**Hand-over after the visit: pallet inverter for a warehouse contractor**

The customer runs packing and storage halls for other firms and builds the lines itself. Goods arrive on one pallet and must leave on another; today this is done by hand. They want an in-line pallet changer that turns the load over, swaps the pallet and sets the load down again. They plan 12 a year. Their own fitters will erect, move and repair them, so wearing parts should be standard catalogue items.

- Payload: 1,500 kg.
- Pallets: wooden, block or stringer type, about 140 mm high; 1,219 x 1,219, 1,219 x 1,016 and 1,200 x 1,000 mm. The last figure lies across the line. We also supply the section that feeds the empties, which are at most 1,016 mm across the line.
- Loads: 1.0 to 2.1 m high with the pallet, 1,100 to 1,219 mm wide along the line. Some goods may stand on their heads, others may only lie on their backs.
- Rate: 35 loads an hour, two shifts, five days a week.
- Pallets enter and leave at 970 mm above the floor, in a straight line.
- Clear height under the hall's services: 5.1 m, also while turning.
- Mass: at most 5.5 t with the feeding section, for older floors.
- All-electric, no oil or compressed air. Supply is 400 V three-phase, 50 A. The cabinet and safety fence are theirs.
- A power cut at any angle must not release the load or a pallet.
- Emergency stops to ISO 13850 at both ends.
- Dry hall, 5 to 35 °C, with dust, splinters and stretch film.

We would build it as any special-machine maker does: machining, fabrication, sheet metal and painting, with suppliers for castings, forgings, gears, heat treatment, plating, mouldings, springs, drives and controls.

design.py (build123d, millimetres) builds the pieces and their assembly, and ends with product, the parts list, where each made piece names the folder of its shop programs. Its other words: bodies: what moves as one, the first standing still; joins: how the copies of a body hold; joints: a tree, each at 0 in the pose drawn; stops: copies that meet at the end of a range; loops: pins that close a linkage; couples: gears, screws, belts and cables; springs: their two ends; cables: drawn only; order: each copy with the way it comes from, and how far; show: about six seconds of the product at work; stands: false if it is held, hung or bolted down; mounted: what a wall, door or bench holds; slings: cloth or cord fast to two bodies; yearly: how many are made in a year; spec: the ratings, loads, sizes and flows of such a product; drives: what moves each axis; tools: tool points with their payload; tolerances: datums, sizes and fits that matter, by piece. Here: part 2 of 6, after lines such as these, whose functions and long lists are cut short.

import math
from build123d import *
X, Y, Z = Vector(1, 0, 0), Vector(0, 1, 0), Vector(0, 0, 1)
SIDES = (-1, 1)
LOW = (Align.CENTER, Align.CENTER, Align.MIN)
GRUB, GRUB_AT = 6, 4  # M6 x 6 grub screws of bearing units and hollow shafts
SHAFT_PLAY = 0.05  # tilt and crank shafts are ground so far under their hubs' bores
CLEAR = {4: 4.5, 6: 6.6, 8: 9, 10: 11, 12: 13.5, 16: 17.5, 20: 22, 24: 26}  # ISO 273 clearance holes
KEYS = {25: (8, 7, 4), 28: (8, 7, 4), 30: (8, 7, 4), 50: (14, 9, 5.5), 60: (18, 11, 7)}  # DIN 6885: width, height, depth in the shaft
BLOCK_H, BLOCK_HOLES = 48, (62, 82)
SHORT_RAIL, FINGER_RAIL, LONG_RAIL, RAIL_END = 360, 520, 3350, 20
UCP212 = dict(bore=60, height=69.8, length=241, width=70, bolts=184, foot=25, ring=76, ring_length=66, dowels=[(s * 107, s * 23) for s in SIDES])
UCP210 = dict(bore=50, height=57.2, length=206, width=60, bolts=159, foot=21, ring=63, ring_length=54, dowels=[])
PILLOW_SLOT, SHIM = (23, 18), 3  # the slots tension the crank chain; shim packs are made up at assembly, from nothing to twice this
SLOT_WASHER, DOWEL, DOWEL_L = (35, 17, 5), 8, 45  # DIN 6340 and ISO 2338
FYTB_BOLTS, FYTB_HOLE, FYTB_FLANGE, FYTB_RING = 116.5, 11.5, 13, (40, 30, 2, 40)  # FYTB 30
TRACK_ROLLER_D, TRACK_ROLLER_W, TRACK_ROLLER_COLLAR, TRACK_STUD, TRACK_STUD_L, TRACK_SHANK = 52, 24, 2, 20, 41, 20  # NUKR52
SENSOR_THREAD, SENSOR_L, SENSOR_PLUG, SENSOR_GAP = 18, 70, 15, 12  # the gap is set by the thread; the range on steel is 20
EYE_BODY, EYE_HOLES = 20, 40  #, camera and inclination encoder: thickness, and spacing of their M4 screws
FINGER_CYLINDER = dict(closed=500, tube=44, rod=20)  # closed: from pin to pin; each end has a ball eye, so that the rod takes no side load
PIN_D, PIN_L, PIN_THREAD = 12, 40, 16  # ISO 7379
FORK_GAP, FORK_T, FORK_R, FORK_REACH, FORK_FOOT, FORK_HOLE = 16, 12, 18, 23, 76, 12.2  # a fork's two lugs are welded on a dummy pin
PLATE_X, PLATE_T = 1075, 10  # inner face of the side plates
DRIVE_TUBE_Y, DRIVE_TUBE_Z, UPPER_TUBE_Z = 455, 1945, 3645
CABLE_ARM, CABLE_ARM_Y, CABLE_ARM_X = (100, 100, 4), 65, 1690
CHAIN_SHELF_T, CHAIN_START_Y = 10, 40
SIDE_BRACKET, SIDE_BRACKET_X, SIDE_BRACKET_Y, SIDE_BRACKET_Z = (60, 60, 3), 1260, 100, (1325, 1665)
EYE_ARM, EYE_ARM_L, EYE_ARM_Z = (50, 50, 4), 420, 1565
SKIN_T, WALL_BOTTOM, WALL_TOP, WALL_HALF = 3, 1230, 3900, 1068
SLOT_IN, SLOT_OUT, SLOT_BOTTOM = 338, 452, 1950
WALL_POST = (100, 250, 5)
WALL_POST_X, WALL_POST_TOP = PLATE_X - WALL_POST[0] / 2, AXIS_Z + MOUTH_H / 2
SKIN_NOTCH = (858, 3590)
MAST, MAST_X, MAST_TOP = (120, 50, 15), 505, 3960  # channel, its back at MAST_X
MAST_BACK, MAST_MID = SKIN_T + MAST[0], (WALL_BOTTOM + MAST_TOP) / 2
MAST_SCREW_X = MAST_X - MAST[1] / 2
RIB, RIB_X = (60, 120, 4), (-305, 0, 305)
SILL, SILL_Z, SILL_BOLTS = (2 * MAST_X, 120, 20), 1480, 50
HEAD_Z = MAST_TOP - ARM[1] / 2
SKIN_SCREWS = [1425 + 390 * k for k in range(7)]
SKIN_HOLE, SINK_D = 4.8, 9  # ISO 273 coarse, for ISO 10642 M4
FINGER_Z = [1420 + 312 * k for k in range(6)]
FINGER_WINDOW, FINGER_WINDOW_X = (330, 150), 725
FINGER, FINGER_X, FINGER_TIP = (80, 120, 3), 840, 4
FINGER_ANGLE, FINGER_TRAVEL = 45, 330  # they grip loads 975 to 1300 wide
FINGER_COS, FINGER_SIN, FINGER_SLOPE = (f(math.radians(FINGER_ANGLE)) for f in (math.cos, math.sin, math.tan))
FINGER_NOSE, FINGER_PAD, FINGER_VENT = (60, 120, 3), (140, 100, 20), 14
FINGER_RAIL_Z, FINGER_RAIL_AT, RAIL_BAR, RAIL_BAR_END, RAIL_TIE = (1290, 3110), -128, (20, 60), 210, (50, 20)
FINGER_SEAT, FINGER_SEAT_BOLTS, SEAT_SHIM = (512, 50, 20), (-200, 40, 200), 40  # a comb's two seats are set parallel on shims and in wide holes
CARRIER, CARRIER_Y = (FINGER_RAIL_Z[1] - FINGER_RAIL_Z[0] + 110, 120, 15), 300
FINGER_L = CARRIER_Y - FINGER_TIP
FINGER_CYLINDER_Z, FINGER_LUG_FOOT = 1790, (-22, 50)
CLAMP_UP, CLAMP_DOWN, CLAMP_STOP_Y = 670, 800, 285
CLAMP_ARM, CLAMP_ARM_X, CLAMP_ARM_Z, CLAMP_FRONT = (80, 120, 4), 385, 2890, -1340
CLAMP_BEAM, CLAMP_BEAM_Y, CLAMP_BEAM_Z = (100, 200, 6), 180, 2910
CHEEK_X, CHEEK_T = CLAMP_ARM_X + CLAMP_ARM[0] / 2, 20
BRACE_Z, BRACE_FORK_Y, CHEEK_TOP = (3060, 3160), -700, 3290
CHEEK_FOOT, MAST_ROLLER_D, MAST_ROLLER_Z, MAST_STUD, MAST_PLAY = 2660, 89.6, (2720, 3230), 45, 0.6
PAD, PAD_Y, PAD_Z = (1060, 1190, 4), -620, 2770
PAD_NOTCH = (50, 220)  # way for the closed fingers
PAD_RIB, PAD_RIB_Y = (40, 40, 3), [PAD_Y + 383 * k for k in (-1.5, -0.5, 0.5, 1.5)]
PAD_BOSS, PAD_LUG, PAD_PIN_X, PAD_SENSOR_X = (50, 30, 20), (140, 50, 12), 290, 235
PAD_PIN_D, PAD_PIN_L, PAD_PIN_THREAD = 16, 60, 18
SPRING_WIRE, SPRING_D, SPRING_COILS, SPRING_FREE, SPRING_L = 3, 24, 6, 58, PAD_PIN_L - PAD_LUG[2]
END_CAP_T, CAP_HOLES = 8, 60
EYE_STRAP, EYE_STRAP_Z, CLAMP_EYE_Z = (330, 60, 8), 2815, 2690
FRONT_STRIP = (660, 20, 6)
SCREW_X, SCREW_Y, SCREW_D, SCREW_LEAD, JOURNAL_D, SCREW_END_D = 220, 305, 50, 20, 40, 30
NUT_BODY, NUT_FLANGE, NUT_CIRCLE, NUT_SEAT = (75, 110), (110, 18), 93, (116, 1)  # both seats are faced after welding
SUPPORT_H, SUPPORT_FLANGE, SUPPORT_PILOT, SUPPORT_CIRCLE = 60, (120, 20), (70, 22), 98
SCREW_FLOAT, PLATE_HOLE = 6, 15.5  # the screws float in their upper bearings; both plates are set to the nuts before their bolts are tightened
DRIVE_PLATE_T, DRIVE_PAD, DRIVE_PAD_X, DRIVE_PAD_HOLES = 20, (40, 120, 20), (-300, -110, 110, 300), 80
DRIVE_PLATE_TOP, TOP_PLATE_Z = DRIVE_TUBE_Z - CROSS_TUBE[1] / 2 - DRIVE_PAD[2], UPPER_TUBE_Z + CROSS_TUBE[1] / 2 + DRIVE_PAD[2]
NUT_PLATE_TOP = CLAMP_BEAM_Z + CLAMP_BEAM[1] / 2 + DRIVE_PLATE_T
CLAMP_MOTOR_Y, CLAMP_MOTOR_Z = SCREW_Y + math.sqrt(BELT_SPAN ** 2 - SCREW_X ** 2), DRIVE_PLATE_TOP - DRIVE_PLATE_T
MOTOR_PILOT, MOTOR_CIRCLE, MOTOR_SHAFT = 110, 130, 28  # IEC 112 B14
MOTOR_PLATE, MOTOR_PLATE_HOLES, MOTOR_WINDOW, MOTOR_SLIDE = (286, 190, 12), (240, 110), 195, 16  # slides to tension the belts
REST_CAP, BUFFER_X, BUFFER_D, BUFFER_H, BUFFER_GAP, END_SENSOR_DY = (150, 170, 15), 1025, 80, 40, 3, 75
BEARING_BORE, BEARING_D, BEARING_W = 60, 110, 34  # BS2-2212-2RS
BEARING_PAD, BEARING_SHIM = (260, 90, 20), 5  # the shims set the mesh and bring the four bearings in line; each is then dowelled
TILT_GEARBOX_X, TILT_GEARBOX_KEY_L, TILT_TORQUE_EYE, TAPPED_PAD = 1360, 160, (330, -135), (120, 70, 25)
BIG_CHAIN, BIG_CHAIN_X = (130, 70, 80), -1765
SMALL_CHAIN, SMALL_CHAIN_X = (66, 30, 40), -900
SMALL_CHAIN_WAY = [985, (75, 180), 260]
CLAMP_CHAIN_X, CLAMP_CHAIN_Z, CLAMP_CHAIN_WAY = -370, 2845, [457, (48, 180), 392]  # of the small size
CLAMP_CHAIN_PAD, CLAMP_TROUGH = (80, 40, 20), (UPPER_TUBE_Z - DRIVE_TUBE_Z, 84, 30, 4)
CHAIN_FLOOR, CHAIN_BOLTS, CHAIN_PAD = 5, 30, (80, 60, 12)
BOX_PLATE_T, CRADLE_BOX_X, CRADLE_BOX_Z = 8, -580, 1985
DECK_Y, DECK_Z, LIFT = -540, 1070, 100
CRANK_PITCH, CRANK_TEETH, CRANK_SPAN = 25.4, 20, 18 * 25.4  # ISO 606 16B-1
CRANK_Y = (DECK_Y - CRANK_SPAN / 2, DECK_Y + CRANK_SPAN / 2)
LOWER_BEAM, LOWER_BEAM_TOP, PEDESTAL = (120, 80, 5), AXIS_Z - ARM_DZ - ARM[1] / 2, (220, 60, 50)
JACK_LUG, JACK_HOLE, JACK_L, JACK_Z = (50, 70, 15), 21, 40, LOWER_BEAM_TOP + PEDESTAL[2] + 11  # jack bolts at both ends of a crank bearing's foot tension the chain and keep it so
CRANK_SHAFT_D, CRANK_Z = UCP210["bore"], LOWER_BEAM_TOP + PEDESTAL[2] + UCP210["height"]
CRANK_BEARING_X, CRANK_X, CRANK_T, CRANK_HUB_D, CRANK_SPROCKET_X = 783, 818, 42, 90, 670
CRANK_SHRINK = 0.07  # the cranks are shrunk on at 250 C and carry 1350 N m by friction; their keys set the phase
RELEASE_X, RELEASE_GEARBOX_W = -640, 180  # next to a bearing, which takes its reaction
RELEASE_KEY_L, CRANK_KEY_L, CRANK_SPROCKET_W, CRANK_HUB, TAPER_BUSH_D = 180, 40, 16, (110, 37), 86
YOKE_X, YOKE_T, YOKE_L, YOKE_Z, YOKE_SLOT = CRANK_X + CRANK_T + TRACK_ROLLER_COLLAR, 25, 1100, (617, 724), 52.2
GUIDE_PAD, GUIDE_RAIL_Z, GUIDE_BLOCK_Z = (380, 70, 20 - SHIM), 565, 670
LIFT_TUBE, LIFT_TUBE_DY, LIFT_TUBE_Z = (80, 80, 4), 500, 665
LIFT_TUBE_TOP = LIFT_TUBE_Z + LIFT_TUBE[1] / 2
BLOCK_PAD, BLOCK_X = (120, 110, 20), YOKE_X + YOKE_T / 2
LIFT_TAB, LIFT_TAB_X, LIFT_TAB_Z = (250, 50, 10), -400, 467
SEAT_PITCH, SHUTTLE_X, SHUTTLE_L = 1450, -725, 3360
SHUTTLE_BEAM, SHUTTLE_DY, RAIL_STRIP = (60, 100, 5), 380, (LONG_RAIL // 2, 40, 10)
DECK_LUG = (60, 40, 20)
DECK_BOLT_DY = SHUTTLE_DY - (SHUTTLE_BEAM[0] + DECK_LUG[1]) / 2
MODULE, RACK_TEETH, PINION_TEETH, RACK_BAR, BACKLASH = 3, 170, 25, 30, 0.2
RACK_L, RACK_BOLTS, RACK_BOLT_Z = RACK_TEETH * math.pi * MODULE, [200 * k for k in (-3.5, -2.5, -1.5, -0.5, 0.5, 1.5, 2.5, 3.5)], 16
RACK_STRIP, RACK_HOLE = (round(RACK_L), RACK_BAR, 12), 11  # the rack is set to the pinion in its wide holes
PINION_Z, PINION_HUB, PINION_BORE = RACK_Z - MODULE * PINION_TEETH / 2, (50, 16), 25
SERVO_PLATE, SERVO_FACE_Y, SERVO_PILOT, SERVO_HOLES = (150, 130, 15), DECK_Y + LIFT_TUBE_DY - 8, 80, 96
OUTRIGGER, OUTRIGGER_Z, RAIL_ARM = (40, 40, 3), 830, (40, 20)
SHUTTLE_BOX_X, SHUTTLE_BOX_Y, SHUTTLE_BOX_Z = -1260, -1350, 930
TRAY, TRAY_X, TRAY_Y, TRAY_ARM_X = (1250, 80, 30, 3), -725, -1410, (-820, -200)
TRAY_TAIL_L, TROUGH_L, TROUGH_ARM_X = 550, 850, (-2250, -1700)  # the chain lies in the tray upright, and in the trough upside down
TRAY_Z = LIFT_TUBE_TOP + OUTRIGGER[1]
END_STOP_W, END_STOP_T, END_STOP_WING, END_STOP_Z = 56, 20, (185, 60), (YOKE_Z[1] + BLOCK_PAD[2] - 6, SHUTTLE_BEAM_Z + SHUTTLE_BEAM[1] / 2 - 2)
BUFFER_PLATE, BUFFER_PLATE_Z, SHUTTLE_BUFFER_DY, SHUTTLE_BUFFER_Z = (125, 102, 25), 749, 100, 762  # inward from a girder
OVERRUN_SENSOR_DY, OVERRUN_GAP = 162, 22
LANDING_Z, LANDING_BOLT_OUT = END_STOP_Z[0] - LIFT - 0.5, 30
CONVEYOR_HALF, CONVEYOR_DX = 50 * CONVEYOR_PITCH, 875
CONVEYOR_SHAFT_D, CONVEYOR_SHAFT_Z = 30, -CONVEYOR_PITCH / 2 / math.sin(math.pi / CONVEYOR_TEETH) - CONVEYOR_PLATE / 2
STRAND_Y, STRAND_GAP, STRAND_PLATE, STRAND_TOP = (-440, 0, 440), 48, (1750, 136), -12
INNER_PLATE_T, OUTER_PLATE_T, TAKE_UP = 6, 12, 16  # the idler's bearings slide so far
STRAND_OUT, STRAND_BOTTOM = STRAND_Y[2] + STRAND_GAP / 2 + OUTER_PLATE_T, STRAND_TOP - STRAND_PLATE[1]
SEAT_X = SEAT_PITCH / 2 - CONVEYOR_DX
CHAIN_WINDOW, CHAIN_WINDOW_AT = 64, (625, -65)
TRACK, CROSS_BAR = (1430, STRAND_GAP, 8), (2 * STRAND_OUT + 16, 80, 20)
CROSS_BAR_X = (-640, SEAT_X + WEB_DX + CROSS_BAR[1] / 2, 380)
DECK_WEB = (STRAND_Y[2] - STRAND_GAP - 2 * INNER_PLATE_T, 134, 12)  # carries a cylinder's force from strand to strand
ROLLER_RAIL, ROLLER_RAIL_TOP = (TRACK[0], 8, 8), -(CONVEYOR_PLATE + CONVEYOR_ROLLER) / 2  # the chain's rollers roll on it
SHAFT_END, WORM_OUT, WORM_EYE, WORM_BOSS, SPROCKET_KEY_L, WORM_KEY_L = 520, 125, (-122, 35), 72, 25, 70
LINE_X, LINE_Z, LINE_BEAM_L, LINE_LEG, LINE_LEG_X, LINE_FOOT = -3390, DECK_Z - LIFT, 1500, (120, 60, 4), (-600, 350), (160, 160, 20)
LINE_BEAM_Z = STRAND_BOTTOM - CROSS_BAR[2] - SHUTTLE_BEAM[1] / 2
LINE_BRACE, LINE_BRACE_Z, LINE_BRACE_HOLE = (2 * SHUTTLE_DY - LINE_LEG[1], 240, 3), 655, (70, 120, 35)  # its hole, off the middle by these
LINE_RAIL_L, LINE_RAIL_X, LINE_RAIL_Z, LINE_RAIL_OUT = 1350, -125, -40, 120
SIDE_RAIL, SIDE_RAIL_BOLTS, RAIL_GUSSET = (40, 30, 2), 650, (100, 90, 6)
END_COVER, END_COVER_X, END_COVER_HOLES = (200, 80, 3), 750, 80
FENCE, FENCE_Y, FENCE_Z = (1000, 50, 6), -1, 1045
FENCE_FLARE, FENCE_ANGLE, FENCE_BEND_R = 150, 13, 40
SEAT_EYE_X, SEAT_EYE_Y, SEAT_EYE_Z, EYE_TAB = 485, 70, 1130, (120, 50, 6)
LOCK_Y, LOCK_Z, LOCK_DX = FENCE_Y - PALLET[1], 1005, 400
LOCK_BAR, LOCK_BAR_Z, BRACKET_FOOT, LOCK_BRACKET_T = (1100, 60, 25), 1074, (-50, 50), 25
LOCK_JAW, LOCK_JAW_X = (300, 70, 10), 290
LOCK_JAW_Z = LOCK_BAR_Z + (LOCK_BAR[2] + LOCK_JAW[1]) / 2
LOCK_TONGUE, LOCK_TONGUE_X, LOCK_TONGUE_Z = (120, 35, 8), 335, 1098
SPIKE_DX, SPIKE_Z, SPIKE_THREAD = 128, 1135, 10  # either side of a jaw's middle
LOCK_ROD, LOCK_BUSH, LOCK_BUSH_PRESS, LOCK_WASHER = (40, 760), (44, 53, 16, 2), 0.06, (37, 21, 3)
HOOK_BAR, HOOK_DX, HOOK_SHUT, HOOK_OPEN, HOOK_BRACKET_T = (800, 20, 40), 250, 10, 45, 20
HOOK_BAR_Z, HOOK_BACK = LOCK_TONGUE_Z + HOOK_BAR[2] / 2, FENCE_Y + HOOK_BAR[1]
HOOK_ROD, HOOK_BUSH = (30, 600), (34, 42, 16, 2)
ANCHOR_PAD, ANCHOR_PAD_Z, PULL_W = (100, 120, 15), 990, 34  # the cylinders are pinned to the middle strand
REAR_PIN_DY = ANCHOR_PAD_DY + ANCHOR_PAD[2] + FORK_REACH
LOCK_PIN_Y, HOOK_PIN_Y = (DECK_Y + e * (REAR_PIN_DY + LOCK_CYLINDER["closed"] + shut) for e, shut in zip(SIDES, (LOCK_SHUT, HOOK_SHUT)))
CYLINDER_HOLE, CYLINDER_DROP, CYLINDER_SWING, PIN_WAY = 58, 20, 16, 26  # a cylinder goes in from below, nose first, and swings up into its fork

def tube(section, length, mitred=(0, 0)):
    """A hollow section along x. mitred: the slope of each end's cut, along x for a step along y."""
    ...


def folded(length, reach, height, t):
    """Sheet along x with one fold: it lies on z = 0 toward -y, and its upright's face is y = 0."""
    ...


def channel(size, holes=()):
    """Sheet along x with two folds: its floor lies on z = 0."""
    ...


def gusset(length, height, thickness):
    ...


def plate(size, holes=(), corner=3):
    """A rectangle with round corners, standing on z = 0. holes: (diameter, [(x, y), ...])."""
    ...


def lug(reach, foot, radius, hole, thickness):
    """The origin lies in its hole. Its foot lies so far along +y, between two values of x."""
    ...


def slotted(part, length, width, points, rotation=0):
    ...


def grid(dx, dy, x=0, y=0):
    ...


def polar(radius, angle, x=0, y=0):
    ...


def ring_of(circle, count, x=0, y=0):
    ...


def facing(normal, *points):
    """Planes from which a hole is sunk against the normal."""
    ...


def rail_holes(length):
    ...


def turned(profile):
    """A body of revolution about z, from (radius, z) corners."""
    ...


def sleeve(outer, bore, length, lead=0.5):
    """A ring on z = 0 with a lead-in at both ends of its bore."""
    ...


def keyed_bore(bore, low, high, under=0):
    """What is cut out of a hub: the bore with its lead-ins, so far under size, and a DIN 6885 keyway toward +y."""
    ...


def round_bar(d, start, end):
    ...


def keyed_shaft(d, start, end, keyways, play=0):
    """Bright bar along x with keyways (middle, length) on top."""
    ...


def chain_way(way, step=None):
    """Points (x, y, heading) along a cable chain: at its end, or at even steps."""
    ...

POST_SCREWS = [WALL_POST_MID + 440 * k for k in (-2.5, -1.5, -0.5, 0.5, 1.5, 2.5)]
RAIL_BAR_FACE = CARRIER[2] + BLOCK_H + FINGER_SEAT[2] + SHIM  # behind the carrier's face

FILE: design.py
def make_rail_tie():
    """From the wall post's back, in which its origin lies, to the rail bar's end."""
    width, thickness = RAIL_TIE
    carrier, flat = (FINGER_X - WALL_POST_X, CARRIER_Y - SKIN_T - WALL_POST[1]), WALL_POST[0] / 2 - 2 * WALL_POST[2]
    on_bar = [polar(RAIL_BAR_FACE, FINGER_ANGLE + 90, *polar(along, FINGER_ANGLE, *carrier)) for along in (RAIL_BAR_END, RAIL_BAR_END - width)]
    with BuildPart() as tie:
        with BuildSketch():
            Polygon((-flat, 0), (flat, 0), *on_bar, align=None)
        extrude(amount=thickness, dir=Z)
    return tie.part


SILL_BOLT_X = MAST_X - MAST[1] + 18


def make_wall_sill():
    return plate(SILL, [(CLEAR[12], grid(2 * SILL_BOLT_X, SILL_BOLTS)), (6, [(x, 0) for x in RIB_X])])


def make_wall_rib():
    with BuildPart() as rib:
        add(tube(RIB, MAST_TOP - WALL_BOTTOM))
        with Locations(*[(z - MAST_MID, 0, RIB[1] / 2) for z in SKIN_SCREWS]):
            Hole(4 / 2, RIB[2])
        with Locations(*[(z - MAST_MID, 0, RIB[1] / 2) for z in (SILL_Z, HEAD_Z)]):
            Hole(CLEAR[12] / 2, RIB[2])  # way for the screw and its key
        with Locations(*facing(-Z, *[(z - MAST_MID, 0, -RIB[1] / 2) for z in (SILL_Z, HEAD_Z)])):
            Hole(CLEAR[6] / 2, RIB[2])
    return rib.part


SIDE_SKIN_SCREWS = [(MAST_SCREW_X, z) for z in SKIN_SCREWS] + [(WALL_POST_X, z) for z in POST_SCREWS]


def side_skin(side):
    """The skin from a slot to the wall's edge; the origin is the middle of the wall's lower edge."""
    flat = lambda x, z: (side * x, z - WALL_BOTTOM)
    with BuildPart() as skin:
        with BuildSketch():
            Polygon(*[flat(*p) for p in [(SLOT_IN + 2, WALL_BOTTOM), (WALL_HALF, WALL_BOTTOM), (WALL_HALF, SKIN_NOTCH[1]), SKIN_NOTCH, (SKIN_NOTCH[0], WALL_TOP),
                                         (SLOT_OUT, WALL_TOP), (SLOT_OUT, SLOT_BOTTOM), (SLOT_IN + 2, SLOT_BOTTOM)][::side]], align=None)
            fillet(vertices(), 5)
            with Locations(*[flat(FINGER_WINDOW_X, z) for z in FINGER_Z]):
                RectangleRounded(*FINGER_WINDOW, 8, mode=Mode.SUBTRACT)
        extrude(amount=SKIN_T)
        with Locations(*[(*flat(*p), SKIN_T) for p in SIDE_SKIN_SCREWS]):
            CounterSinkHole(SKIN_HOLE / 2, SINK_D / 2, counter_sink_angle=90)
    return skin.part


def make_left_skin():
    return side_skin(-1)


def make_right_skin():
    return side_skin(1)


def make_middle_skin():
    with BuildPart() as skin:
        with BuildSketch():
            RectangleRounded(2 * SLOT_IN, WALL_TOP - WALL_BOTTOM, 5, align=(Align.CENTER, Align.MIN))
        extrude(amount=SKIN_T)
        with Locations(*[(x, z - WALL_BOTTOM, SKIN_T) for x in RIB_X for z in SKIN_SCREWS]):
            CounterSinkHole(SKIN_HOLE / 2, SINK_D / 2, counter_sink_angle=90)
    return skin.part


def make_cable_arm():
    return tube(CABLE_ARM, CABLE_ARM_X - PLATE_X)


def make_arm_end_plate():
    return plate((CABLE_ARM[0] - 4, CABLE_ARM[1] - 4, 4), corner=6)


SHELF_FRONT, BIG_CHAIN_HEAD_Y = CABLE_ARM_Y - CABLE_ARM[0] / 2, CHAIN_START_Y + BIG_CHAIN[2] / 2
CHAIN_SHELF = (100 - CABLE_ARM_X - BIG_CHAIN_X + BIG_CHAIN[0] / 2, BIG_CHAIN_HEAD_Y + 25 - SHELF_FRONT, CHAIN_SHELF_T)
CHAIN_SHELF_AT = (BIG_CHAIN_X + (CHAIN_SHELF[0] - BIG_CHAIN[0]) / 2, SHELF_FRONT + CHAIN_SHELF[1] / 2)


def make_chain_shelf():
    return plate(CHAIN_SHELF, [(8, [(BIG_CHAIN_X - CHAIN_SHELF_AT[0] + s * CHAIN_BOLTS / 2, BIG_CHAIN_HEAD_Y - CHAIN_SHELF_AT[1]) for s in SIDES])])


CLAMP_TROUGH_Z = (DRIVE_TUBE_Z + UPPER_TUBE_Z) / 2
CLAMP_TROUGH_HOLES = [(CLAMP_CHAIN_Z + SMALL_CHAIN[2] / 2 - CLAMP_TROUGH_Z, s * CHAIN_BOLTS / 2) for s in SIDES]


def make_clamp_trough():
    return channel(CLAMP_TROUGH, CLAMP_TROUGH_HOLES)


BRACKET_STUB_L = SIDE_BRACKET_X - SIDE_BRACKET[0] / 2 - PLATE_X


def make_bracket_stub():
    return tube(SIDE_BRACKET, BRACKET_STUB_L)


def make_bracket_post():
    with BuildPart() as post:
        add(tube(SIDE_BRACKET, SIDE_BRACKET_Z[1] - SIDE_BRACKET_Z[0]))
        with Locations(*[(EYE_ARM_Z - sum(SIDE_BRACKET_Z) / 2 + s * EYE_HOLES / 2, 0, SIDE_BRACKET[1] / 2) for s in SIDES]):
            Hole(4 / 2, SIDE_BRACKET[2])
    return post.part


def make_photocell_arm():
    return tube(EYE_ARM, EYE_ARM_L)


# ======== side fingers

CARRIER_Z = sum(FINGER_RAIL_Z) / 2


def make_finger_carrier():
    return plate(CARRIER, [(CLEAR[10], grid(*BLOCK_HOLES[::-1], z - CARRIER_Z)) for z in FINGER_RAIL_Z])


def make_finger():
    return tube(FINGER, FINGER_L, (-FINGER_SLOPE, 0))


def make_finger_nose():
    return tube(FINGER_NOSE, FINGER_PAD[0])


def make_finger_cap():
    return plate((FINGER[0] + FINGER_NOSE[0] - 4, FINGER[1] - 4, 3), [(FINGER_VENT, [(FINGER_NOSE[0] / 2, 0)])], corner=5)


def make_finger_pad():
    return plate(FINGER_PAD, corner=8)


FINGER_PIN_BACK = FINGER_CYLINDER["closed"] - (PLATE_X - FORK_REACH - FINGER_X) / FINGER_COS  # behind the carrier's face; the rear pin stands in a fork on the side plate


def make_finger_lug():
    return lug(FINGER_PIN_BACK - CARRIER[2], FINGER_LUG_FOOT, FORK_R, FORK_HOLE, FORK_T)


def make_cylinder_lug():
    return lug(FORK_REACH, (-FORK_FOOT / 2, FORK_FOOT / 2), FORK_R, FORK_HOLE, FORK_T)


# ======== top clamp

MAST_MID_Y = SKIN_T + MAST[0] / 2


def make_clamp_cheek():
    """Arm, brace and roller upright in one plate; the origin lies on the wall's face, level with the arm's middle."""
    half, back = CLAMP_ARM[1] / 2, CLAMP_BEAM_Y + CLAMP_BEAM[0] / 2 + 10
    low, high = CLAMP_BEAM_Z - CLAMP_ARM_Z - CLAMP_BEAM[1] / 2 - 10, CLAMP_BEAM_Z - CLAMP_ARM_Z + CLAMP_BEAM[1] / 2
    foot, under, over, top = (z - CLAMP_ARM_Z for z in (CHEEK_FOOT, *BRACE_Z, CHEEK_TOP))
    with BuildPart() as cheek:
        with BuildSketch():
            Polygon((CLAMP_FRONT, -half), (10, -half), (10, foot), (MAST_BACK - 8, foot), (MAST_BACK - 8, low), (back, low), (back, high),
                    (MAST_BACK - 8, over), (MAST_BACK - 8, top), (10, top), (10, over), (CLAMP_FRONT, half), align=None)
            Polygon((10, half), (10, under), (BRACE_FORK_Y, half + 6), (BRACE_FORK_Y, half), align=None, mode=Mode.SUBTRACT)
            with Locations(*[(MAST_MID_Y, z - CLAMP_ARM_Z) for z in MAST_ROLLER_Z]):
                Circle(MAST_STUD / 2 + 0.15, mode=Mode.SUBTRACT)
        extrude(amount=CHEEK_T)
    return cheek.part


CLAMP_ARM_BACK = CLAMP_BEAM_Y - CLAMP_BEAM[0] / 2


def make_clamp_arm():
    return tube(CLAMP_ARM, CLAMP_ARM_BACK - CLAMP_FRONT)


def make_clamp_beam():
    return tube(CLAMP_BEAM, 2 * CHEEK_X)


def make_clamp_front_tube():
    return tube(CLAMP_ARM, 2 * CLAMP_ARM_X - CLAMP_ARM[0])


def make_front_strip():
    with BuildPart() as strip:
        Box(*FRONT_STRIP)
    return strip.part


def make_clamp_chain_pad():
    return plate(CLAMP_CHAIN_PAD, [(8, [(s * CHAIN_BOLTS / 2, 0) for s in SIDES])])


def make_arm_cap():
    return plate((CLAMP_ARM[1] - 4, CLAMP_ARM[0] - 4, END_CAP_T), [(8, [(s * CAP_HOLES / 2, 0) for s in SIDES])], corner=6)


def make_photocell_strap():
    return plate(EYE_STRAP, [(CLEAR[8], [(CLAMP_ARM_Z - EYE_STRAP_Z + s * CAP_HOLES / 2, 0) for s in SIDES]),
                             (4, [(CLAMP_EYE_Z - EYE_STRAP_Z + s * EYE_HOLES / 2, 0) for s in SIDES])], corner=8)


def screw_plate(front, back, bore, circle, count, margin, *more):
    """A plate that both ball screws pass; the origin lies between them."""
    y = SCREW_Y - (front + back) / 2
    holes = [(bore + 0.4, [(s * SCREW_X, y) for s in SIDES]), *[(10, ring_of(circle, count, s * SCREW_X, y)) for s in SIDES]]
    holes += [(d, [(px, py - SCREW_Y + y) for px, py in points]) for d, points in more]
    with BuildPart() as part:
        with Locations((0, -y)):
            add(plate((2 * SCREW_X + margin, back - front, DRIVE_PLATE_T), holes, corner=15))
    return part.part


DRIVE_BOLTS_AT = [(x, DRIVE_TUBE_Y + s * DRIVE_PAD_HOLES / 2) for x in DRIVE_PAD_X for s in SIDES]


NUT_PLATE_HOLES = [(s * SCREW_X / 2, -50) for s in SIDES]  # it is held down by these


def nut_plate_blank():
    return screw_plate(CLAMP_ARM_BACK + 20, SCREW_Y + 68, NUT_BODY[0], NUT_CIRCLE, 6, 150, (CLEAR[8], [(x, SCREW_Y + y) for x, y in NUT_PLATE_HOLES]))


def make_nut_plate():
    with BuildPart() as part:
        add(nut_plate_blank())
        with Locations(*[(s * SCREW_X, 0, DRIVE_PLATE_T) for s in SIDES]):
            Hole(NUT_SEAT[0] / 2, NUT_SEAT[1])
    return part.part


def make_drive_plate():
    blank = screw_plate(SCREW_Y - 60, CLAMP_MOTOR_Y + 130, SUPPORT_PILOT[0], SUPPORT_CIRCLE, 4, 230,
                        (PLATE_HOLE, DRIVE_BOLTS_AT), (12, [(0, CLAMP_STOP_Y)]), (10, grid(*MOTOR_PLATE_HOLES, 0, CLAMP_MOTOR_Y)))
    return slotted(blank, MOTOR_SLIDE, MOTOR_WINDOW, [(0, CLAMP_MOTOR_Y - SCREW_Y)], 90)


def make_motor_plate():
    blank = plate(MOTOR_PLATE, [(MOTOR_PILOT + 0.4, [(0, 0)]), (CLEAR[8], ring_of(MOTOR_CIRCLE, 4))], corner=10)
    return slotted(blank, MOTOR_SLIDE, CLEAR[10], grid(*MOTOR_PLATE_HOLES), 90)


def make_top_plate():
    return screw_plate(SCREW_Y - 60, DRIVE_TUBE_Y + 70, SUPPORT_PILOT[0], SUPPORT_CIRCLE, 4, 230, (PLATE_HOLE, DRIVE_BOLTS_AT), (12, [(0, CLAMP_STOP_Y)]))


STOP_POST_END = DRIVE_PLATE_TOP + BUFFER_H + CLAMP_DOWN + END_CAP_T
STOP_POST_L = NUT_PLATE_TOP - DRIVE_PLATE_T - STOP_POST_END


def make_stop_post():
    return tube(SIDE_BRACKET, STOP_POST_L)


def make_stop_cap():
    return plate((SIDE_BRACKET[0] + 12, SIDE_BRACKET[1] + 12, END_CAP_T), corner=10)


PAD_LUG_X = CLAMP_ARM_X - (CLAMP_ARM[0] + PAD_LUG[0]) / 2


def make_pad_lug():
    return plate(PAD_LUG, [(PAD_PIN_D + 0.5, [(PAD_PIN_X - PAD_LUG_X, 0)]), (SENSOR_THREAD, [(PAD_SENSOR_X - PAD_LUG_X, 0)])], corner=0)


def make_clamp_pad():
    with BuildPart() as pad:
        with BuildSketch():
            Rectangle(*PAD[:2])
            with Locations(*[(s * PAD[0] / 2, PAD[1] / 2) for s in SIDES]):
                Rectangle(2 * PAD_NOTCH[0], 2 * PAD_NOTCH[1], mode=Mode.SUBTRACT)
            fillet(vertices(), 15)
        extrude(amount=PAD[2])
    return pad.part


PAD_RIB_L = PAD[0] - 2 * PAD_NOTCH[0] - 20


def make_pad_rib():
    return tube(PAD_RIB, PAD_RIB_L)


def make_pad_boss():
    with BuildPart() as boss:
        Box(*PAD_BOSS)
        Hole(12 / 2)
    return boss.part


def coil_spring(outer, wire, length):
    with BuildPart() as spring:
        Cylinder(outer / 2, length, align=LOW)
        Hole(outer / 2 - wire)
    return spring.part


def make_pad_spring():
    return coil_spring(SPRING_D, SPRING_WIRE, SPRING_L)


# ======== release

def make_lower_beam():
    return tube(LOWER_BEAM, 2 * PLATE_X)


def make_pedestal():
    with BuildPart() as pedestal:
        Box(*PEDESTAL)
        with Locations(*[(s * UCP210["bolts"] / 2, 0, PEDESTAL[2] / 2) for s in SIDES]):
            Hole(16 / 2, 30)
    return pedestal.part


def make_jack_lug():
    return plate(JACK_LUG, [(12, [(0, JACK_HOLE)])], corner=5)


def make_torque_bridge():
    return plate((CRANK_SPAN - LOWER_BEAM[0], LOWER_BEAM[1] - 24, TAPPED_PAD[2]), [(16, [(0, 0)])], corner=0)


def make_guide_pad():
    return plate(GUIDE_PAD, [(8, [(x, 0) for x in rail_holes(SHORT_RAIL)])])


LIFT_TAB_HOLE = LIFT_TUBE_DY - (CRANK_SPAN + LOWER_BEAM[0] + LIFT_TAB[0]) / 2


def make_sensor_tab():
    return plate(LIFT_TAB, [(SENSOR_THREAD, [(LIFT_TAB_HOLE, 0)])], corner=0)


CRANK_KEYS = [(s * (CRANK_X + CRANK_T / 2 - 1), CRANK_KEY_L) for s in SIDES] + [(CRANK_SPROCKET_X + (CRANK_HUB[1] - CRANK_SPROCKET_W / 2) / 2, CRANK_KEY_L)]
FRONT_CRANK_SHAFT = (CRANK_SHAFT_D, -CRANK_X - CRANK_T, CRANK_X + CRANK_T, CRANK_KEYS)
REAR_CRANK_SHAFT = (*FRONT_CRANK_SHAFT[:3], CRANK_KEYS + [(RELEASE_X, RELEASE_KEY_L)])


def make_front_crank_shaft():
    return keyed_shaft(*FRONT_CRANK_SHAFT, SHAFT_PLAY)


def make_rear_crank_shaft():
    return keyed_shaft(*REAR_CRANK_SHAFT, SHAFT_PLAY)


CRANK_NOSE_D, CRANK_BORE = 48, CRANK_SHAFT_D - SHAFT_PLAY - CRANK_SHRINK


def crank_outline():
    """Hub and nose, joined by their tangents. The keyway points to +y, the pin to -y."""
    lean = math.degrees(math.asin((CRANK_HUB_D - CRANK_NOSE_D) / LIFT))
    with BuildSketch() as outline:
        with BuildLine():
            hub = ThreePointArc(polar(CRANK_HUB_D / 2, -lean), (0, CRANK_HUB_D / 2), polar(CRANK_HUB_D / 2, 180 + lean))
            nose = ThreePointArc(polar(CRANK_NOSE_D / 2, 180 + lean, 0, -LIFT / 2), (0, -(LIFT + CRANK_NOSE_D) / 2), polar(CRANK_NOSE_D / 2, -lean, 0, -LIFT / 2))
            Line(hub @ 1, nose @ 0)
            Line(nose @ 1, hub @ 0)
        make_face()
    return outline.sketch


def make_crank():
    with BuildPart() as crank:
        extrude(crank_outline(), amount=CRANK_T, dir=Z)
        add(keyed_bore(CRANK_SHAFT_D, 0, CRANK_T, CRANK_SHAFT_D - CRANK_BORE), mode=Mode.SUBTRACT)
        with Locations((0, -LIFT / 2, CRANK_T)):
            Hole(TRACK_STUD / 2)
    return crank.part


YOKE_MID = sum(YOKE_Z) / 2
YOKE_SLOTS, YOKE_SLOT_L = [(y - DECK_Y - LIFT / 4, CRANK_Z + LIFT / 2 - YOKE_MID) for y in CRANK_Y], LIFT / 2 + 6


def make_yoke(slot=YOKE_SLOT):
    with BuildPart() as yoke:
        add(plate((YOKE_L, YOKE_Z[1] - YOKE_Z[0], YOKE_T), [(CLEAR[10], grid(*BLOCK_HOLES[::-1], 0, GUIDE_BLOCK_Z - YOKE_MID))], corner=8))
        with BuildSketch():
            with Locations(*YOKE_SLOTS):
                SlotCenterToCenter(YOKE_SLOT_L, slot)
        extrude(amount=YOKE_T, mode=Mode.SUBTRACT)
    return yoke.part


def make_lift_tube():
    return tube(LIFT_TUBE, 2 * YOKE_X)


def make_carriage_pad():
    return plate(BLOCK_PAD, [(CLEAR[10], grid(*BLOCK_HOLES))])


BUFFER_STUD = ((BUFFER_D - BUFFER_PLATE[0]) / 2, SHUTTLE_BUFFER_Z - BUFFER_PLATE_Z)


def make_buffer_plate():
    return plate(BUFFER_PLATE, [(12, [BUFFER_STUD])], corner=8)


SERVO_PLATE_Z = LIFT_TUBE_TOP + SERVO_PLATE[1] / 2


def make_servo_plate():
    y = PINION_Z - SERVO_PLATE_Z
    return plate(SERVO_PLATE, [(SERVO_PILOT + 0.4, [(0, y)]), (8, grid(SERVO_HOLES, SERVO_HOLES, 0, y))])


PINION_SET_SCREW_Z = RACK_BAR + PINION_HUB[1] / 2


def make_pinion():
    pitch_r, pressure = MODULE * PINION_TEETH / 2, math.radians(20)
    base, root, tip = pitch_r * math.cos(pressure), pitch_r - 1.25 * MODULE, pitch_r + MODULE
    involute = lambda a: math.tan(a) - a
    half = lambda r: math.degrees((math.pi * MODULE / 2 - BACKLASH) / 2 / pitch_r + involute(pressure) - involute(math.acos(base / r)))
    radii = [base + (tip - base) * k / 5 for k in range(6)]
    with BuildPart() as pinion:
        with BuildSketch():
            with BuildLine():
                for k in range(PINION_TEETH):
                    a, pitch = 90 + (k + 0.5) * 360 / PINION_TEETH, 360 / PINION_TEETH
                    for s in SIDES:
                        Line(polar(root, a + s * half(base)), polar(base, a + s * half(base)))
                        Spline(*[polar(r, a + s * half(r)) for r in radii])
                    RadiusArc(polar(tip, a - half(tip)), polar(tip, a + half(tip)), -tip)
                    RadiusArc(polar(root, a + half(base)), polar(root, a + pitch - half(base)), -root)
            make_face()
        extrude(amount=RACK_BAR, dir=Z)
        with Locations((0, 0, RACK_BAR)):
            Cylinder(PINION_HUB[0] / 2, PINION_HUB[1], align=LOW)
        add(keyed_bore(PINION_BORE, 0, RACK_BAR + PINION_HUB[1]), mode=Mode.SUBTRACT)
        with Locations(*facing(X, (PINION_HUB[0] / 2, 0, PINION_SET_SCREW_Z))):
            Hole(8 / 2, PINION_HUB[0] / 2)
    return pinion.part


TRAY_ARM_L = DECK_Y - LIFT_TUBE_DY + LIFT_TUBE[0] / 2 - TRAY_Y + 10


def make_tray_arm():
    return tube(OUTRIGGER, TRAY_ARM_L)


SMALL_CHAIN_FOOT_X = SMALL_CHAIN_X - SMALL_CHAIN[2] / 2
TRAY_HOLES = [(SMALL_CHAIN_FOOT_X - TRAY_X, s * CHAIN_BOLTS / 2) for s in SIDES]


def make_chain_tray():
    return channel(TRAY, TRAY_HOLES)


TRAY_TAIL = (TRAY_TAIL_L, TRAY[1] - TRAY[3], *TRAY[2:])


def make_tray_tail():
    return folded(*TRAY_TAIL)


# ======== shuttle

DECK_BOLT_X = [s * (CONVEYOR_DX + x) for s in SIDES for x in CROSS_BAR_X]


def make_shuttle_beam():
    return tube(SHUTTLE_BEAM, SHUTTLE_L)


def make_deck_lug():
    return plate(DECK_LUG, [(10, [(0, 0)])], corner=0)


def make_rack_strip():
    with BuildPart() as strip:
        Box(*RACK_STRIP)
        with Locations(*[(x, RACK_BAR / 2 - MODULE - RACK_BOLT_Z) for x in RACK_BOLTS]):
            Hole(8 / 2)
    return strip.part

def make_end_stop():
    """Closes a girder and reaches inward to the buffer; the origin lies under the girder's middle."""
    half, height = END_STOP_W / 2, END_STOP_Z[1] - END_STOP_Z[0]
    with BuildPart() as stop:
        with BuildSketch():
            Polygon((-half, 0), (END_STOP_WING[0], 0), END_STOP_WING, (half, height), (-half, height), align=None)
            fillet(vertices(), 8)
            with Locations((OVERRUN_SENSOR_DY, SHUTTLE_BUFFER_Z - END_STOP_Z[0])):
                Circle(SENSOR_THREAD / 2, mode=Mode.SUBTRACT)
        extrude(amount=END_STOP_T)
    return stop.part


def make_rail_strip():
    """Half the seat of a long rail."""
    with BuildPart() as strip:
        Box(*RAIL_STRIP)
        with Locations(*[(x - RAIL_STRIP[0] / 2, 0) for x in rail_holes(LONG_RAIL) if x > 0]):
            Hole(8 / 2)
    return strip.part


def make_rack():
    """The origin lies on the pitch line, in the middle of a tooth; the teeth point down."""
    pitch, lean = math.pi * MODULE, math.tan(math.radians(20))
    half = lambda z: pitch / 4 - z * lean
    gap = [(s * half(z), z) for s, z in ((-1, -MODULE), (-1, 1.25 * MODULE), (1, 1.25 * MODULE), (1, -MODULE))]
    teeth = [((k + 0.5) * pitch - RACK_L / 2 + x, z) for k in range(RACK_TEETH) for x, z in gap]
    with BuildPart() as rack:
        with BuildSketch(Plane.XZ):
            make_face(Wire.make_polygon([*teeth, (RACK_L / 2, -MODULE), (RACK_L / 2, RACK_BAR - MODULE), (-RACK_L / 2, RACK_BAR - MODULE), (-RACK_L / 2, -MODULE)]).edges())
        extrude(amount=RACK_BAR / 2, both=True)
        with Locations(*facing(Y, *[(x, RACK_BAR / 2, RACK_BOLT_Z) for x in RACK_BOLTS])):
            Hole(RACK_HOLE / 2)
    return rack.part


SHUTTLE_FRONT = DECK_Y - SHUTTLE_DY - SHUTTLE_BEAM[0] / 2
BOX_ARM_L, RAIL_ARM_L = SHUTTLE_FRONT - SHUTTLE_BOX_Y - BOX_PLATE_T, DECK_Y - STRAND_OUT - TRAY_Y + TRAY[1] / 2 - 10


def make_box_arm():
    return tube(OUTRIGGER, BOX_ARM_L)


def make_rail_arm():
    with BuildPart() as arm:
        Box(RAIL_ARM_L, *RAIL_ARM)
    return arm.part


SMALL_CHAIN_START = Vector(SMALL_CHAIN_X, TRAY_Y, TRAY_Z + TRAY[3] + SMALL_CHAIN[1] / 2)
SMALL_CHAIN_END = SMALL_CHAIN_START + Vector(-chain_way(SMALL_CHAIN_WAY)[0], 0, chain_way(SMALL_CHAIN_WAY)[1])
TROUGH, TROUGH_TOP = (TROUGH_L, *TRAY[1:]), SMALL_CHAIN_END.Z + SMALL_CHAIN[1] / 2 + TRAY[3]
TROUGH_HOLES = [((TROUGH_L - SMALL_CHAIN[2]) / 2, s * CHAIN_BOLTS / 2) for s in SIDES]


def make_shuttle_side_rail():
    """The cable chain's upper trough."""
    return channel(TROUGH, TROUGH_HOLES)


LANDING_POST_L = LANDING_Z - LANDING_BOLT_OUT - TAPPED_PAD[2] - LINE_FOOT[2]


def make_landing_post():
    return tube(LINE_LEG, LANDING_POST_L)


# ======== chain conveyors

STRAND_MID = STRAND_TOP - STRAND_PLATE[1] / 2


STRAND_SHAFT = CONVEYOR_SHAFT_Z - STRAND_MID
BEARING_BOLTS = {s: [(s * CONVEYOR_HALF + k * FYTB_BOLTS / 2, STRAND_SHAFT) for k in SIDES] for s in SIDES}


def strand_plate(thickness, *holes):
    """The shafts drop into its two open slots."""
    blank = plate((*STRAND_PLATE, thickness), holes, corner=15)
    return slotted(blank, 100, CONVEYOR_SHAFT_D + TAKE_UP + 2, [(s * CONVEYOR_HALF, STRAND_SHAFT + 50) for s in SIDES], 90)


def outer_plate(*holes):
    blank = strand_plate(OUTER_PLATE_T, (10, [*BEARING_BOLTS[1], (CONVEYOR_HALF + WORM_EYE[0], STRAND_SHAFT + WORM_EYE[1])]), *holes)
    return slotted(blank, TAKE_UP, CLEAR[10], BEARING_BOLTS[-1])


ROD_LEVEL = LOCK_Z - DECK_Z - STRAND_MID
BUSH_SEATS = [(bush[0], [(SEAT_X + s * dx, ROD_LEVEL) for s in SIDES]) for bush, dx in ((LOCK_BUSH, LOCK_DX), (HOOK_BUSH, HOOK_DX))]  # bored in line through the welded deck


def make_inner_strand_plate(stock=0):
    blank = strand_plate(INNER_PLATE_T, *[(d - stock, centres) for d, centres in BUSH_SEATS])
    return slotted(blank, CYLINDER_DROP, CYLINDER_HOLE, [(SEAT_X, ROD_LEVEL - CYLINDER_DROP / 2)], 90)


def make_outer_strand_plate(stock=0):
    with BuildPart() as side:
        add(outer_plate(*[(d - stock, centres) for d, centres in BUSH_SEATS], (CYLINDER_HOLE, [(SEAT_X, ROD_LEVEL)])))
        with BuildSketch(), Locations((CHAIN_WINDOW_AT[0], CHAIN_WINDOW_AT[1] - STRAND_MID)):
            RectangleRounded(CHAIN_WINDOW, CHAIN_WINDOW, 6)
        extrude(amount=OUTER_PLATE_T, mode=Mode.SUBTRACT)
    return side.part


def make_line_inner_plate():
    return strand_plate(INNER_PLATE_T)


END_COVER_SCREWS = [END_COVER_X - END_COVER[0] / 2 + 15 + k * END_COVER_HOLES for k in range(2)]


def make_line_outer_plate():
    with BuildPart() as side:
        add(outer_plate())
        with Locations(*facing(Y, *[(x, STRAND_PLATE[1] / 2, OUTER_PLATE_T / 2) for x in END_COVER_SCREWS])):
            Hole(6 / 2, 12)
    return side.part


def make_end_cover():
    """Keeps fingers from the shaft between strand and gearbox."""
    return plate(END_COVER, [(CLEAR[6], [(x - END_COVER_X, (END_COVER[1] - OUTER_PLATE_T) / 2) for x in END_COVER_SCREWS])])


def make_deck_web():
    """A cylinder's rear pin is put in through one of its holes."""
    return plate(DECK_WEB, [(PIN_WAY, [(s * (STRAND_Y[2] / 2 - REAR_PIN_DY), LOCK_Z - DECK_Z - STRAND_BOTTOM - DECK_WEB[1] / 2) for s in SIDES])])


def make_anchor_pad():
    return plate(ANCHOR_PAD, corner=8)


def make_roller_rail():
    with BuildPart() as rail:
        Box(*ROLLER_RAIL)
    return rail.part


def make_chain_track():
    with BuildPart() as track:
        Box(*TRACK)
    return track.part


def make_cross_bar():
    with BuildPart() as bar:
        Box(*CROSS_BAR)
        with GridLocations(2 * DECK_BOLT_DY, 1, 2, 1):
            Hole(CLEAR[10] / 2)
    return bar.part


SPROCKET_KEY_DX = 8.5
DRIVE_SHAFT = (CONVEYOR_SHAFT_D, -STRAND_OUT - WORM_OUT - 68, SHAFT_END, [(y + SPROCKET_KEY_DX, SPROCKET_KEY_L) for y in STRAND_Y] + [(-STRAND_OUT - WORM_OUT, WORM_KEY_L)])


def make_conveyor_drive_shaft():
    return keyed_shaft(*DRIVE_SHAFT)


def make_conveyor_idler_shaft():
    return round_bar(CONVEYOR_SHAFT_D, -SHAFT_END, SHAFT_END)


FENCE_TIP = polar(FENCE_FLARE, FENCE_ANGLE, FENCE[0] / 2, FENCE[2] / 2)


def make_pallet_fence():
    """The rear guide of a conveyor, flared at both ends; the origin lies in the middle of its face."""
    length, height, t = FENCE
    with BuildPart() as fence:
        with BuildSketch():
            with BuildLine():
                FilletPolyline((-FENCE_TIP[0], FENCE_TIP[1]), (-length / 2, t / 2), (length / 2, t / 2), FENCE_TIP, radius=FENCE_BEND_R)
            trace(line_width=t)
        extrude(amount=height / 2, both=True)
    return fence.part


def make_fence_shelf():
    """Reaches from the rear strand under the fence;"""
    root, back, ear, end = DECK_Y + STRAND_OUT, FENCE_Y + FENCE[2] + 2, SEAT_EYE_Y + EYE_TAB[2] + 5, FENCE[0] / 2 + FENCE_FLARE
    half = [(end - 90, root), (end, 0), (end, ear), (SEAT_EYE_X - 35, ear), (SEAT_EYE_X - 45, back)]
    with BuildPart() as shelf:
        with BuildSketch():
            Polygon(*half, *[(-x, y) for x, y in half[::-1]], align=None)
        extrude(amount=FENCE[2], dir=Z)
    return shelf.part


def make_photocell_tab():
    return plate(EYE_TAB, [(4, [(SEAT_EYE_Z - FENCE_Z - EYE_TAB[0] / 2 + s * EYE_HOLES / 2, 0) for s in SIDES])])


def make_line_beam():
    return tube(SHUTTLE_BEAM, LINE_BEAM_L)


LINE_LEG_L = LINE_Z + LINE_BEAM_Z - SHUTTLE_BEAM[1] / 2 - LINE_FOOT[2]


def make_line_leg():
    return tube(LINE_LEG, LINE_LEG_L)


def make_line_brace():
    d, dy, dz = LINE_BRACE_HOLE
    return plate(LINE_BRACE, [(d, [(s * dy, dz) for s in SIDES])])


LINE_ANCHOR_DY = 56


def make_line_foot():
    return plate(LINE_FOOT, [(CLEAR[20], [(0, LINE_ANCHOR_DY)])], corner=10)


def make_line_rail_arm():
    with BuildPart() as arm:
        Box(LINE_RAIL_OUT, *RAIL_ARM)
        with Locations(((LINE_RAIL_OUT - SIDE_RAIL[0]) / 2, 0, RAIL_ARM[1] / 2)):
            Hole(6 / 2, 14)
    return arm.part


def make_rail_gusset():
    return gusset(*RAIL_GUSSET)


def make_line_side_rail():
    with BuildPart() as rail:
        add(tube(SIDE_RAIL, LINE_RAIL_L))
        with Locations(*[(s * SIDE_RAIL_BOLTS / 2, 0, SIDE_RAIL[1] / 2) for s in SIDES]):
            Hole(CLEAR[10] / 2, SIDE_RAIL[2])  # way for the screw and its key
        with Locations(*facing(-Z, *[(s * SIDE_RAIL_BOLTS / 2, 0, -SIDE_RAIL[1] / 2) for s in SIDES])):
            Hole(CLEAR[6] / 2, SIDE_RAIL[2])
    return rail.part


# ======== pallet locks and hooks

def make_lock_bar():
    with BuildPart() as bar:
        Box(*LOCK_BAR)
    return bar.part


LOCK_DROP = LOCK_BAR_Z - LOCK_BAR[2] / 2 - LOCK_Z


def make_lock_bracket():
    return lug(LOCK_DROP, BRACKET_FOOT, 32, CLEAR[20], LOCK_BRACKET_T)


def make_pull_bracket():
    edge = LOCK_Y - LOCK_BAR[1] - LOCK_PIN_Y
    return lug(LOCK_DROP, (edge, edge + PULL_W), PULL_W / 2, FORK_HOLE, FORK_T)


def make_hook_bracket():
    return lug(HOOK_BAR_Z - LOCK_Z, BRACKET_FOOT, 26, CLEAR[16], HOOK_BRACKET_T)


def make_hook_pull_bracket():
    """From the pin, which is its origin, out under the fence's shelf and up the hook bar's back."""
    r, back, top = PULL_W / 2, HOOK_BACK - HOOK_PIN_Y, HOOK_BAR_Z + HOOK_BAR[2] / 2 - LOCK_Z
    with BuildPart() as bracket:
        with BuildSketch():
            with BuildLine():
                FilletPolyline((0, -r), (back + PULL_W, -r), (back + PULL_W, top), (back, top), radius=20)
                FilletPolyline((back, top), (back, r), (0, r), radius=10)
                ThreePointArc((0, r), (-r, 0), (0, -r))
            make_face()
            Circle(FORK_HOLE / 2, mode=Mode.SUBTRACT)
        extrude(amount=FORK_T, dir=Z)
    return bracket.part


def make_lock_jaw():
    length, height, _ = LOCK_JAW
    with BuildPart() as jaw:
        add(plate(LOCK_JAW, [(8, [(s * SPIKE_DX, SPIKE_Z - LOCK_JAW_Z) for s in SIDES])], corner=25))
        with BuildSketch(), Locations((0, height / 2 - 20)), GridLocations(length / 2.5, 1, 2, 1):
            SlotOverall(length / 3, 16)
        extrude(amount=LOCK_JAW[2], mode=Mode.SUBTRACT)
    return jaw.part


def make_lock_tongue():
    length, reach, thickness = LOCK_TONGUE
    with BuildPart() as tongue:
        with BuildSketch():
            Trapezoid(length, reach, 65, align=(Align.CENTER, Align.MIN))
            fillet(vertices().group_by(Axis.Y)[-1], 15)
        extrude(amount=thickness)
    return tongue.part


def guide_rod(d, length, thread, depth):
    with BuildPart() as rod:
        add(round_bar(d, -length / 2, length / 2))
        with Locations(*facing(X, (length / 2, 0, 0))):
            Hole(thread / 2, depth)
    return rod.part


def make_lock_rod():
    return guide_rod(*LOCK_ROD, 20, 38)


def make_hook_rod():
    return guide_rod(*HOOK_ROD, 16, 32)


def make_hook_bar():
    with BuildPart() as bar:
        Box(*HOOK_BAR)
        with Locations(*facing(-Y, *[(s * (LOCK_JAW_X - SPIKE_DX), -HOOK_BAR[1] / 2, 0) for s in SIDES])):
            Hole(8 / 2)
    return bar.part


# ======== bought parts, by their outside sizes

def shank(d, length):
    return turned([(0, 0), (0, -length), (d / 2 - 0.6, -length), (d / 2, 0.6 - length), (d / 2, 0)])


def make_cap_screw(d, length):  # ISO 4762
    head, socket = {4: (7, 3), 6: (10, 5), 8: (13, 6), 10: (16, 8), 12: (18, 10)}[d]
    with BuildPart() as screw:
        add(shank(d, length))
        Cylinder(head / 2, d, align=LOW)
        with BuildSketch(Plane.XY.offset(d)):
            RegularPolygon(socket / 2, 6, major_radius=False)
        extrude(amount=-0.55 * d, mode=Mode.SUBTRACT)
    return screw.part


def make_bolt(d, length):  # ISO 4017 and ISO 8676
    flats, height = {12: (18, 7.5), 16: (24, 10), 20: (30, 12.5), 24: (36, 15)}[d]
    with BuildPart() as bolt:
        add(shank(d, length))
        with BuildSketch():
            RegularPolygon(flats / 2, 6, major_radius=False)
        extrude(amount=height)
    return bolt.part


NUT_H = {8: 6.8, 10: 8.4, 12: 10.8, 16: 14.8}


def make_nut(d):  # ISO 4032
    with BuildPart() as nut:
        with BuildSketch():
            RegularPolygon({8: 13, 10: 16, 12: 18, 16: 24}[d] / 2, 6, major_radius=False)
            Circle(d / 2, mode=Mode.SUBTRACT)
        extrude(amount=NUT_H[d])
    return nut.part


def make_skin_screw():  # ISO 10642 M4x10
    with BuildPart() as screw:
        add(turned([(0, 0), (0, -10), (1.6, -10), (2, -9.6), (2, -2.48), (4.48, 0)]))
        with BuildSketch():
            RegularPolygon(2.5 / 2, 6, major_radius=False)
        extrude(amount=-1.8, mode=Mode.SUBTRACT)
    return screw.part


def make_pane_screw():  # ISO 7380 M6x16
    with BuildPart() as screw:
        add(turned([(0, 3.3), (0, -16), (2.4, -16), (3, -15.4), (3, 0), (5.25, 0), (5.25, 0.5), (4.5, 1.8), (2.4, 3.3)]))
        with BuildSketch(Plane.XY.offset(3.3)):
            RegularPolygon(4 / 2, 6, major_radius=False)
        extrude(amount=-2, mode=Mode.SUBTRACT)
    return screw.part


PANE_WASHER, RACK_WASHER, PLATE_WASHER, SET_SCREW_L = (18, 6.4, 1.6), (16, 8.4, 1.6), (37, 13, 3), 10


def make_washer(size):  # ISO 7089, ISO 7093, DIN 6340 and DIN 988
    return sleeve(*size, lead=0.1)


def make_bearing_shim():
    return plate((UCP212["length"], UCP212["width"], BEARING_SHIM), [(PILLOW_SLOT[0], [(s * UCP212["bolts"] / 2, 0) for s in SIDES]), (CLEAR[DOWEL], UCP212["dowels"])])


def make_seat_shim():
    return plate((SEAT_SHIM, SEAT_SHIM, SHIM), [(CLEAR[12], [(0, 0)])])


def make_dowel():  # ISO 2338
    with BuildPart() as dowel:
        Cylinder(DOWEL / 2, DOWEL_L, align=LOW)
        chamfer(dowel.edges().filter_by(GeomType.CIRCLE), 0.8)
    return dowel.part


def make_carriage_shim():
    return plate((80, 100, SHIM), [(CLEAR[10], grid(*BLOCK_HOLES))])


def make_spike():
    with BuildPart() as spike:
        add(shank(8, SPIKE_THREAD))
        with BuildSketch():
            RegularPolygon(13 / 2, 6, major_radius=False)
        extrude(amount=3)
        with Locations((0, 0, 3)):
            Cone(6, 0.3, 12, align=LOW)
    return spike.part


def make_set_screw(d, length):  # ISO 4026
    with BuildPart() as screw:
        add(shank(d, length))
        with BuildSketch():
            RegularPolygon(d / 4, 6, major_radius=False)
        extrude(amount=-0.4 * length, mode=Mode.SUBTRACT)
    return screw.part


def grub_seat(bore, z):
    """The top of a grub screw whose tip bears on the shaft, on the +x side of a ring that lies about z."""
    return Plane(((bore - SHAFT_PLAY) / 2 + GRUB, 0, z), z_dir=X).location


def locked_ring(outer, bore, low, high):
    with BuildPart() as ring:
        with Locations((0, 0, low)):
            add(sleeve(outer, bore, high - low))
        with Locations(*facing(X, (outer / 2, 0, high - GRUB_AT))):
            Hole(GRUB / 2, outer / 2)
    return ring.part


def make_floor_anchor():  # what stands above the floor; the origin lies under its washer
    with BuildPart() as anchor:
        Cylinder(37 / 2, 3, align=LOW)
        with BuildSketch():
            RegularPolygon(30 / 2, 6, major_radius=False)
        extrude(amount=21)
        with Locations((0, 0, -LINE_FOOT[2])):
            Cylinder(20 / 2, 50, align=LOW)
    return anchor.part


def shoulder_screw(d, length, thread, reach, head, height, socket):  # ISO 7379
    with BuildPart() as pin:
        add(turned([(0, height), (0, -length - reach), (thread / 2, -length - reach), (thread / 2, -length), (d / 2, -length), (d / 2, 0), (head / 2, 0), (head / 2, height)]))
        with BuildSketch(Plane.XY.offset(height)):
            RegularPolygon(socket / 2, 6, major_radius=False)
        extrude(amount=-0.75 * socket, mode=Mode.SUBTRACT)
    return pin.part


def make_pad_pin():
    return shoulder_screw(PAD_PIN_D, PAD_PIN_L, 12, PAD_PIN_THREAD, 24, 11, 8)


def make_cylinder_pin():
    return shoulder_screw(PIN_D - 0.06, PIN_L, 10, PIN_THREAD, 18, 9, 6)  # its shoulder is f9


def make_key(shaft, length):  # DIN 6885 A; the origin lies on the shaft's axis
    width, height, depth = KEYS[shaft]
    with BuildPart() as key:
        with BuildSketch(Plane.XY.offset(shaft / 2 - depth)):
            SlotOverall(length, width)
        extrude(amount=height)
    return key.part


def make_buffer():
    return turned([(0, -14), (6, -14), (6, 0), (BUFFER_D / 2, 0), (BUFFER_D / 2, BUFFER_H - 8), (BUFFER_D / 2 - 8, BUFFER_H), (0, BUFFER_H)])


def make_bush(size, rod):
    seat, flange, length, lip = size
    outer, bore = seat + LOCK_BUSH_PRESS, rod[0] / 2 + 0.05
    return turned([(bore, lip - length), (outer / 2 - 0.5, lip - length), (outer / 2, lip - length + 0.5), (outer / 2, 0), (flange / 2, 0), (flange / 2, lip), (bore + 1, lip), (bore, lip - 1)])


def make_track_roller():  # stud and roller as one solid
    r, top = TRACK_ROLLER_D / 2, TRACK_ROLLER_COLLAR + TRACK_ROLLER_W
    with BuildPart() as roller:
        add(shank(TRACK_STUD, TRACK_STUD_L))
        add(turned([(0, 0), (18, 0), (18, TRACK_ROLLER_COLLAR), (r, TRACK_ROLLER_COLLAR), (r, top - 1), (r - 1, top), (0, top)]))
        with BuildSketch(Plane.XY.offset(top)):
            RegularPolygon(10 / 2, 6, major_radius=False)
        extrude(amount=-6, mode=Mode.SUBTRACT)
    return roller.part


def make_mast_roller():  # stud and both rollers as one solid
    r, top = MAST_ROLLER_D / 2, MAST_X - MAST[2] - CHEEK_X - CHEEK_T - MAST_PLAY
    with BuildPart() as roller:
        add(shank(MAST_STUD, CHEEK_T))
        add(turned([(0, 0), (30, 0), (30, 10), (r, 10), (r, top - 6), (r - 3, top - 3), (15, top - 3), (15, top), (0, top)]))
    return roller.part


def make_roller_bearing_outer_ring():
    return sleeve(BEARING_D, 80.1, BEARING_W)


def make_roller_bearing_inner_ring():
    return sleeve(80, BEARING_BORE, BEARING_W, lead=1)


def make_pillow_block(unit):
    """Stands on z = 0; the shaft lies along y."""
    hub = unit["height"] - 2
    with BuildPart() as housing:
        foot = plate((unit["length"], unit["width"], unit["foot"]), [(DOWEL, [p]) for p in unit["dowels"]], corner=18)
        add(slotted(foot, PILLOW_SLOT[0] - PILLOW_SLOT[1], PILLOW_SLOT[1], [(s * unit["bolts"] / 2, 0) for s in SIDES]))
        with BuildSketch(Plane.XZ):
            with Locations((0, unit["height"])):
                Circle(hub)
            Polygon((-1.1 * hub, 5), (1.1 * hub, 5), (hub, unit["height"]), (-hub, unit["height"]), align=None)
        extrude(amount=0.32 * unit["width"], both=True)
        with Locations(Pos(0, 0, unit["height"]) * Rot(0, 40, 0)):  # grease nipple
            Cylinder(3, hub + 8, align=LOW)
        with Locations(*facing(Y, (0, 0, unit["height"]))):
            Cylinder(unit["ring"] / 2 + 0.05, unit["width"], mode=Mode.SUBTRACT)
    return housing.part


def pillow_ring(unit):
    return unit["ring"], unit["bore"], -unit["ring_length"] / 2, unit["ring_length"] / 2


def make_flange_bearing():
    with BuildPart() as housing:
        with BuildSketch():
            Polygon((-71, -8), (-62, -15), (-14, -41), (14, -41), (62, -15), (71, -8), (71, 8), (62, 15), (14, 41), (-14, 41), (-62, 15), (-71, 8), align=None)
        extrude(amount=FYTB_FLANGE)
        Cone(38, 33, 31, align=LOW)
        Hole(20.05)
        with GridLocations(FYTB_BOLTS, 1, 2, 1):
            Hole(FYTB_HOLE / 2)
    return housing.part
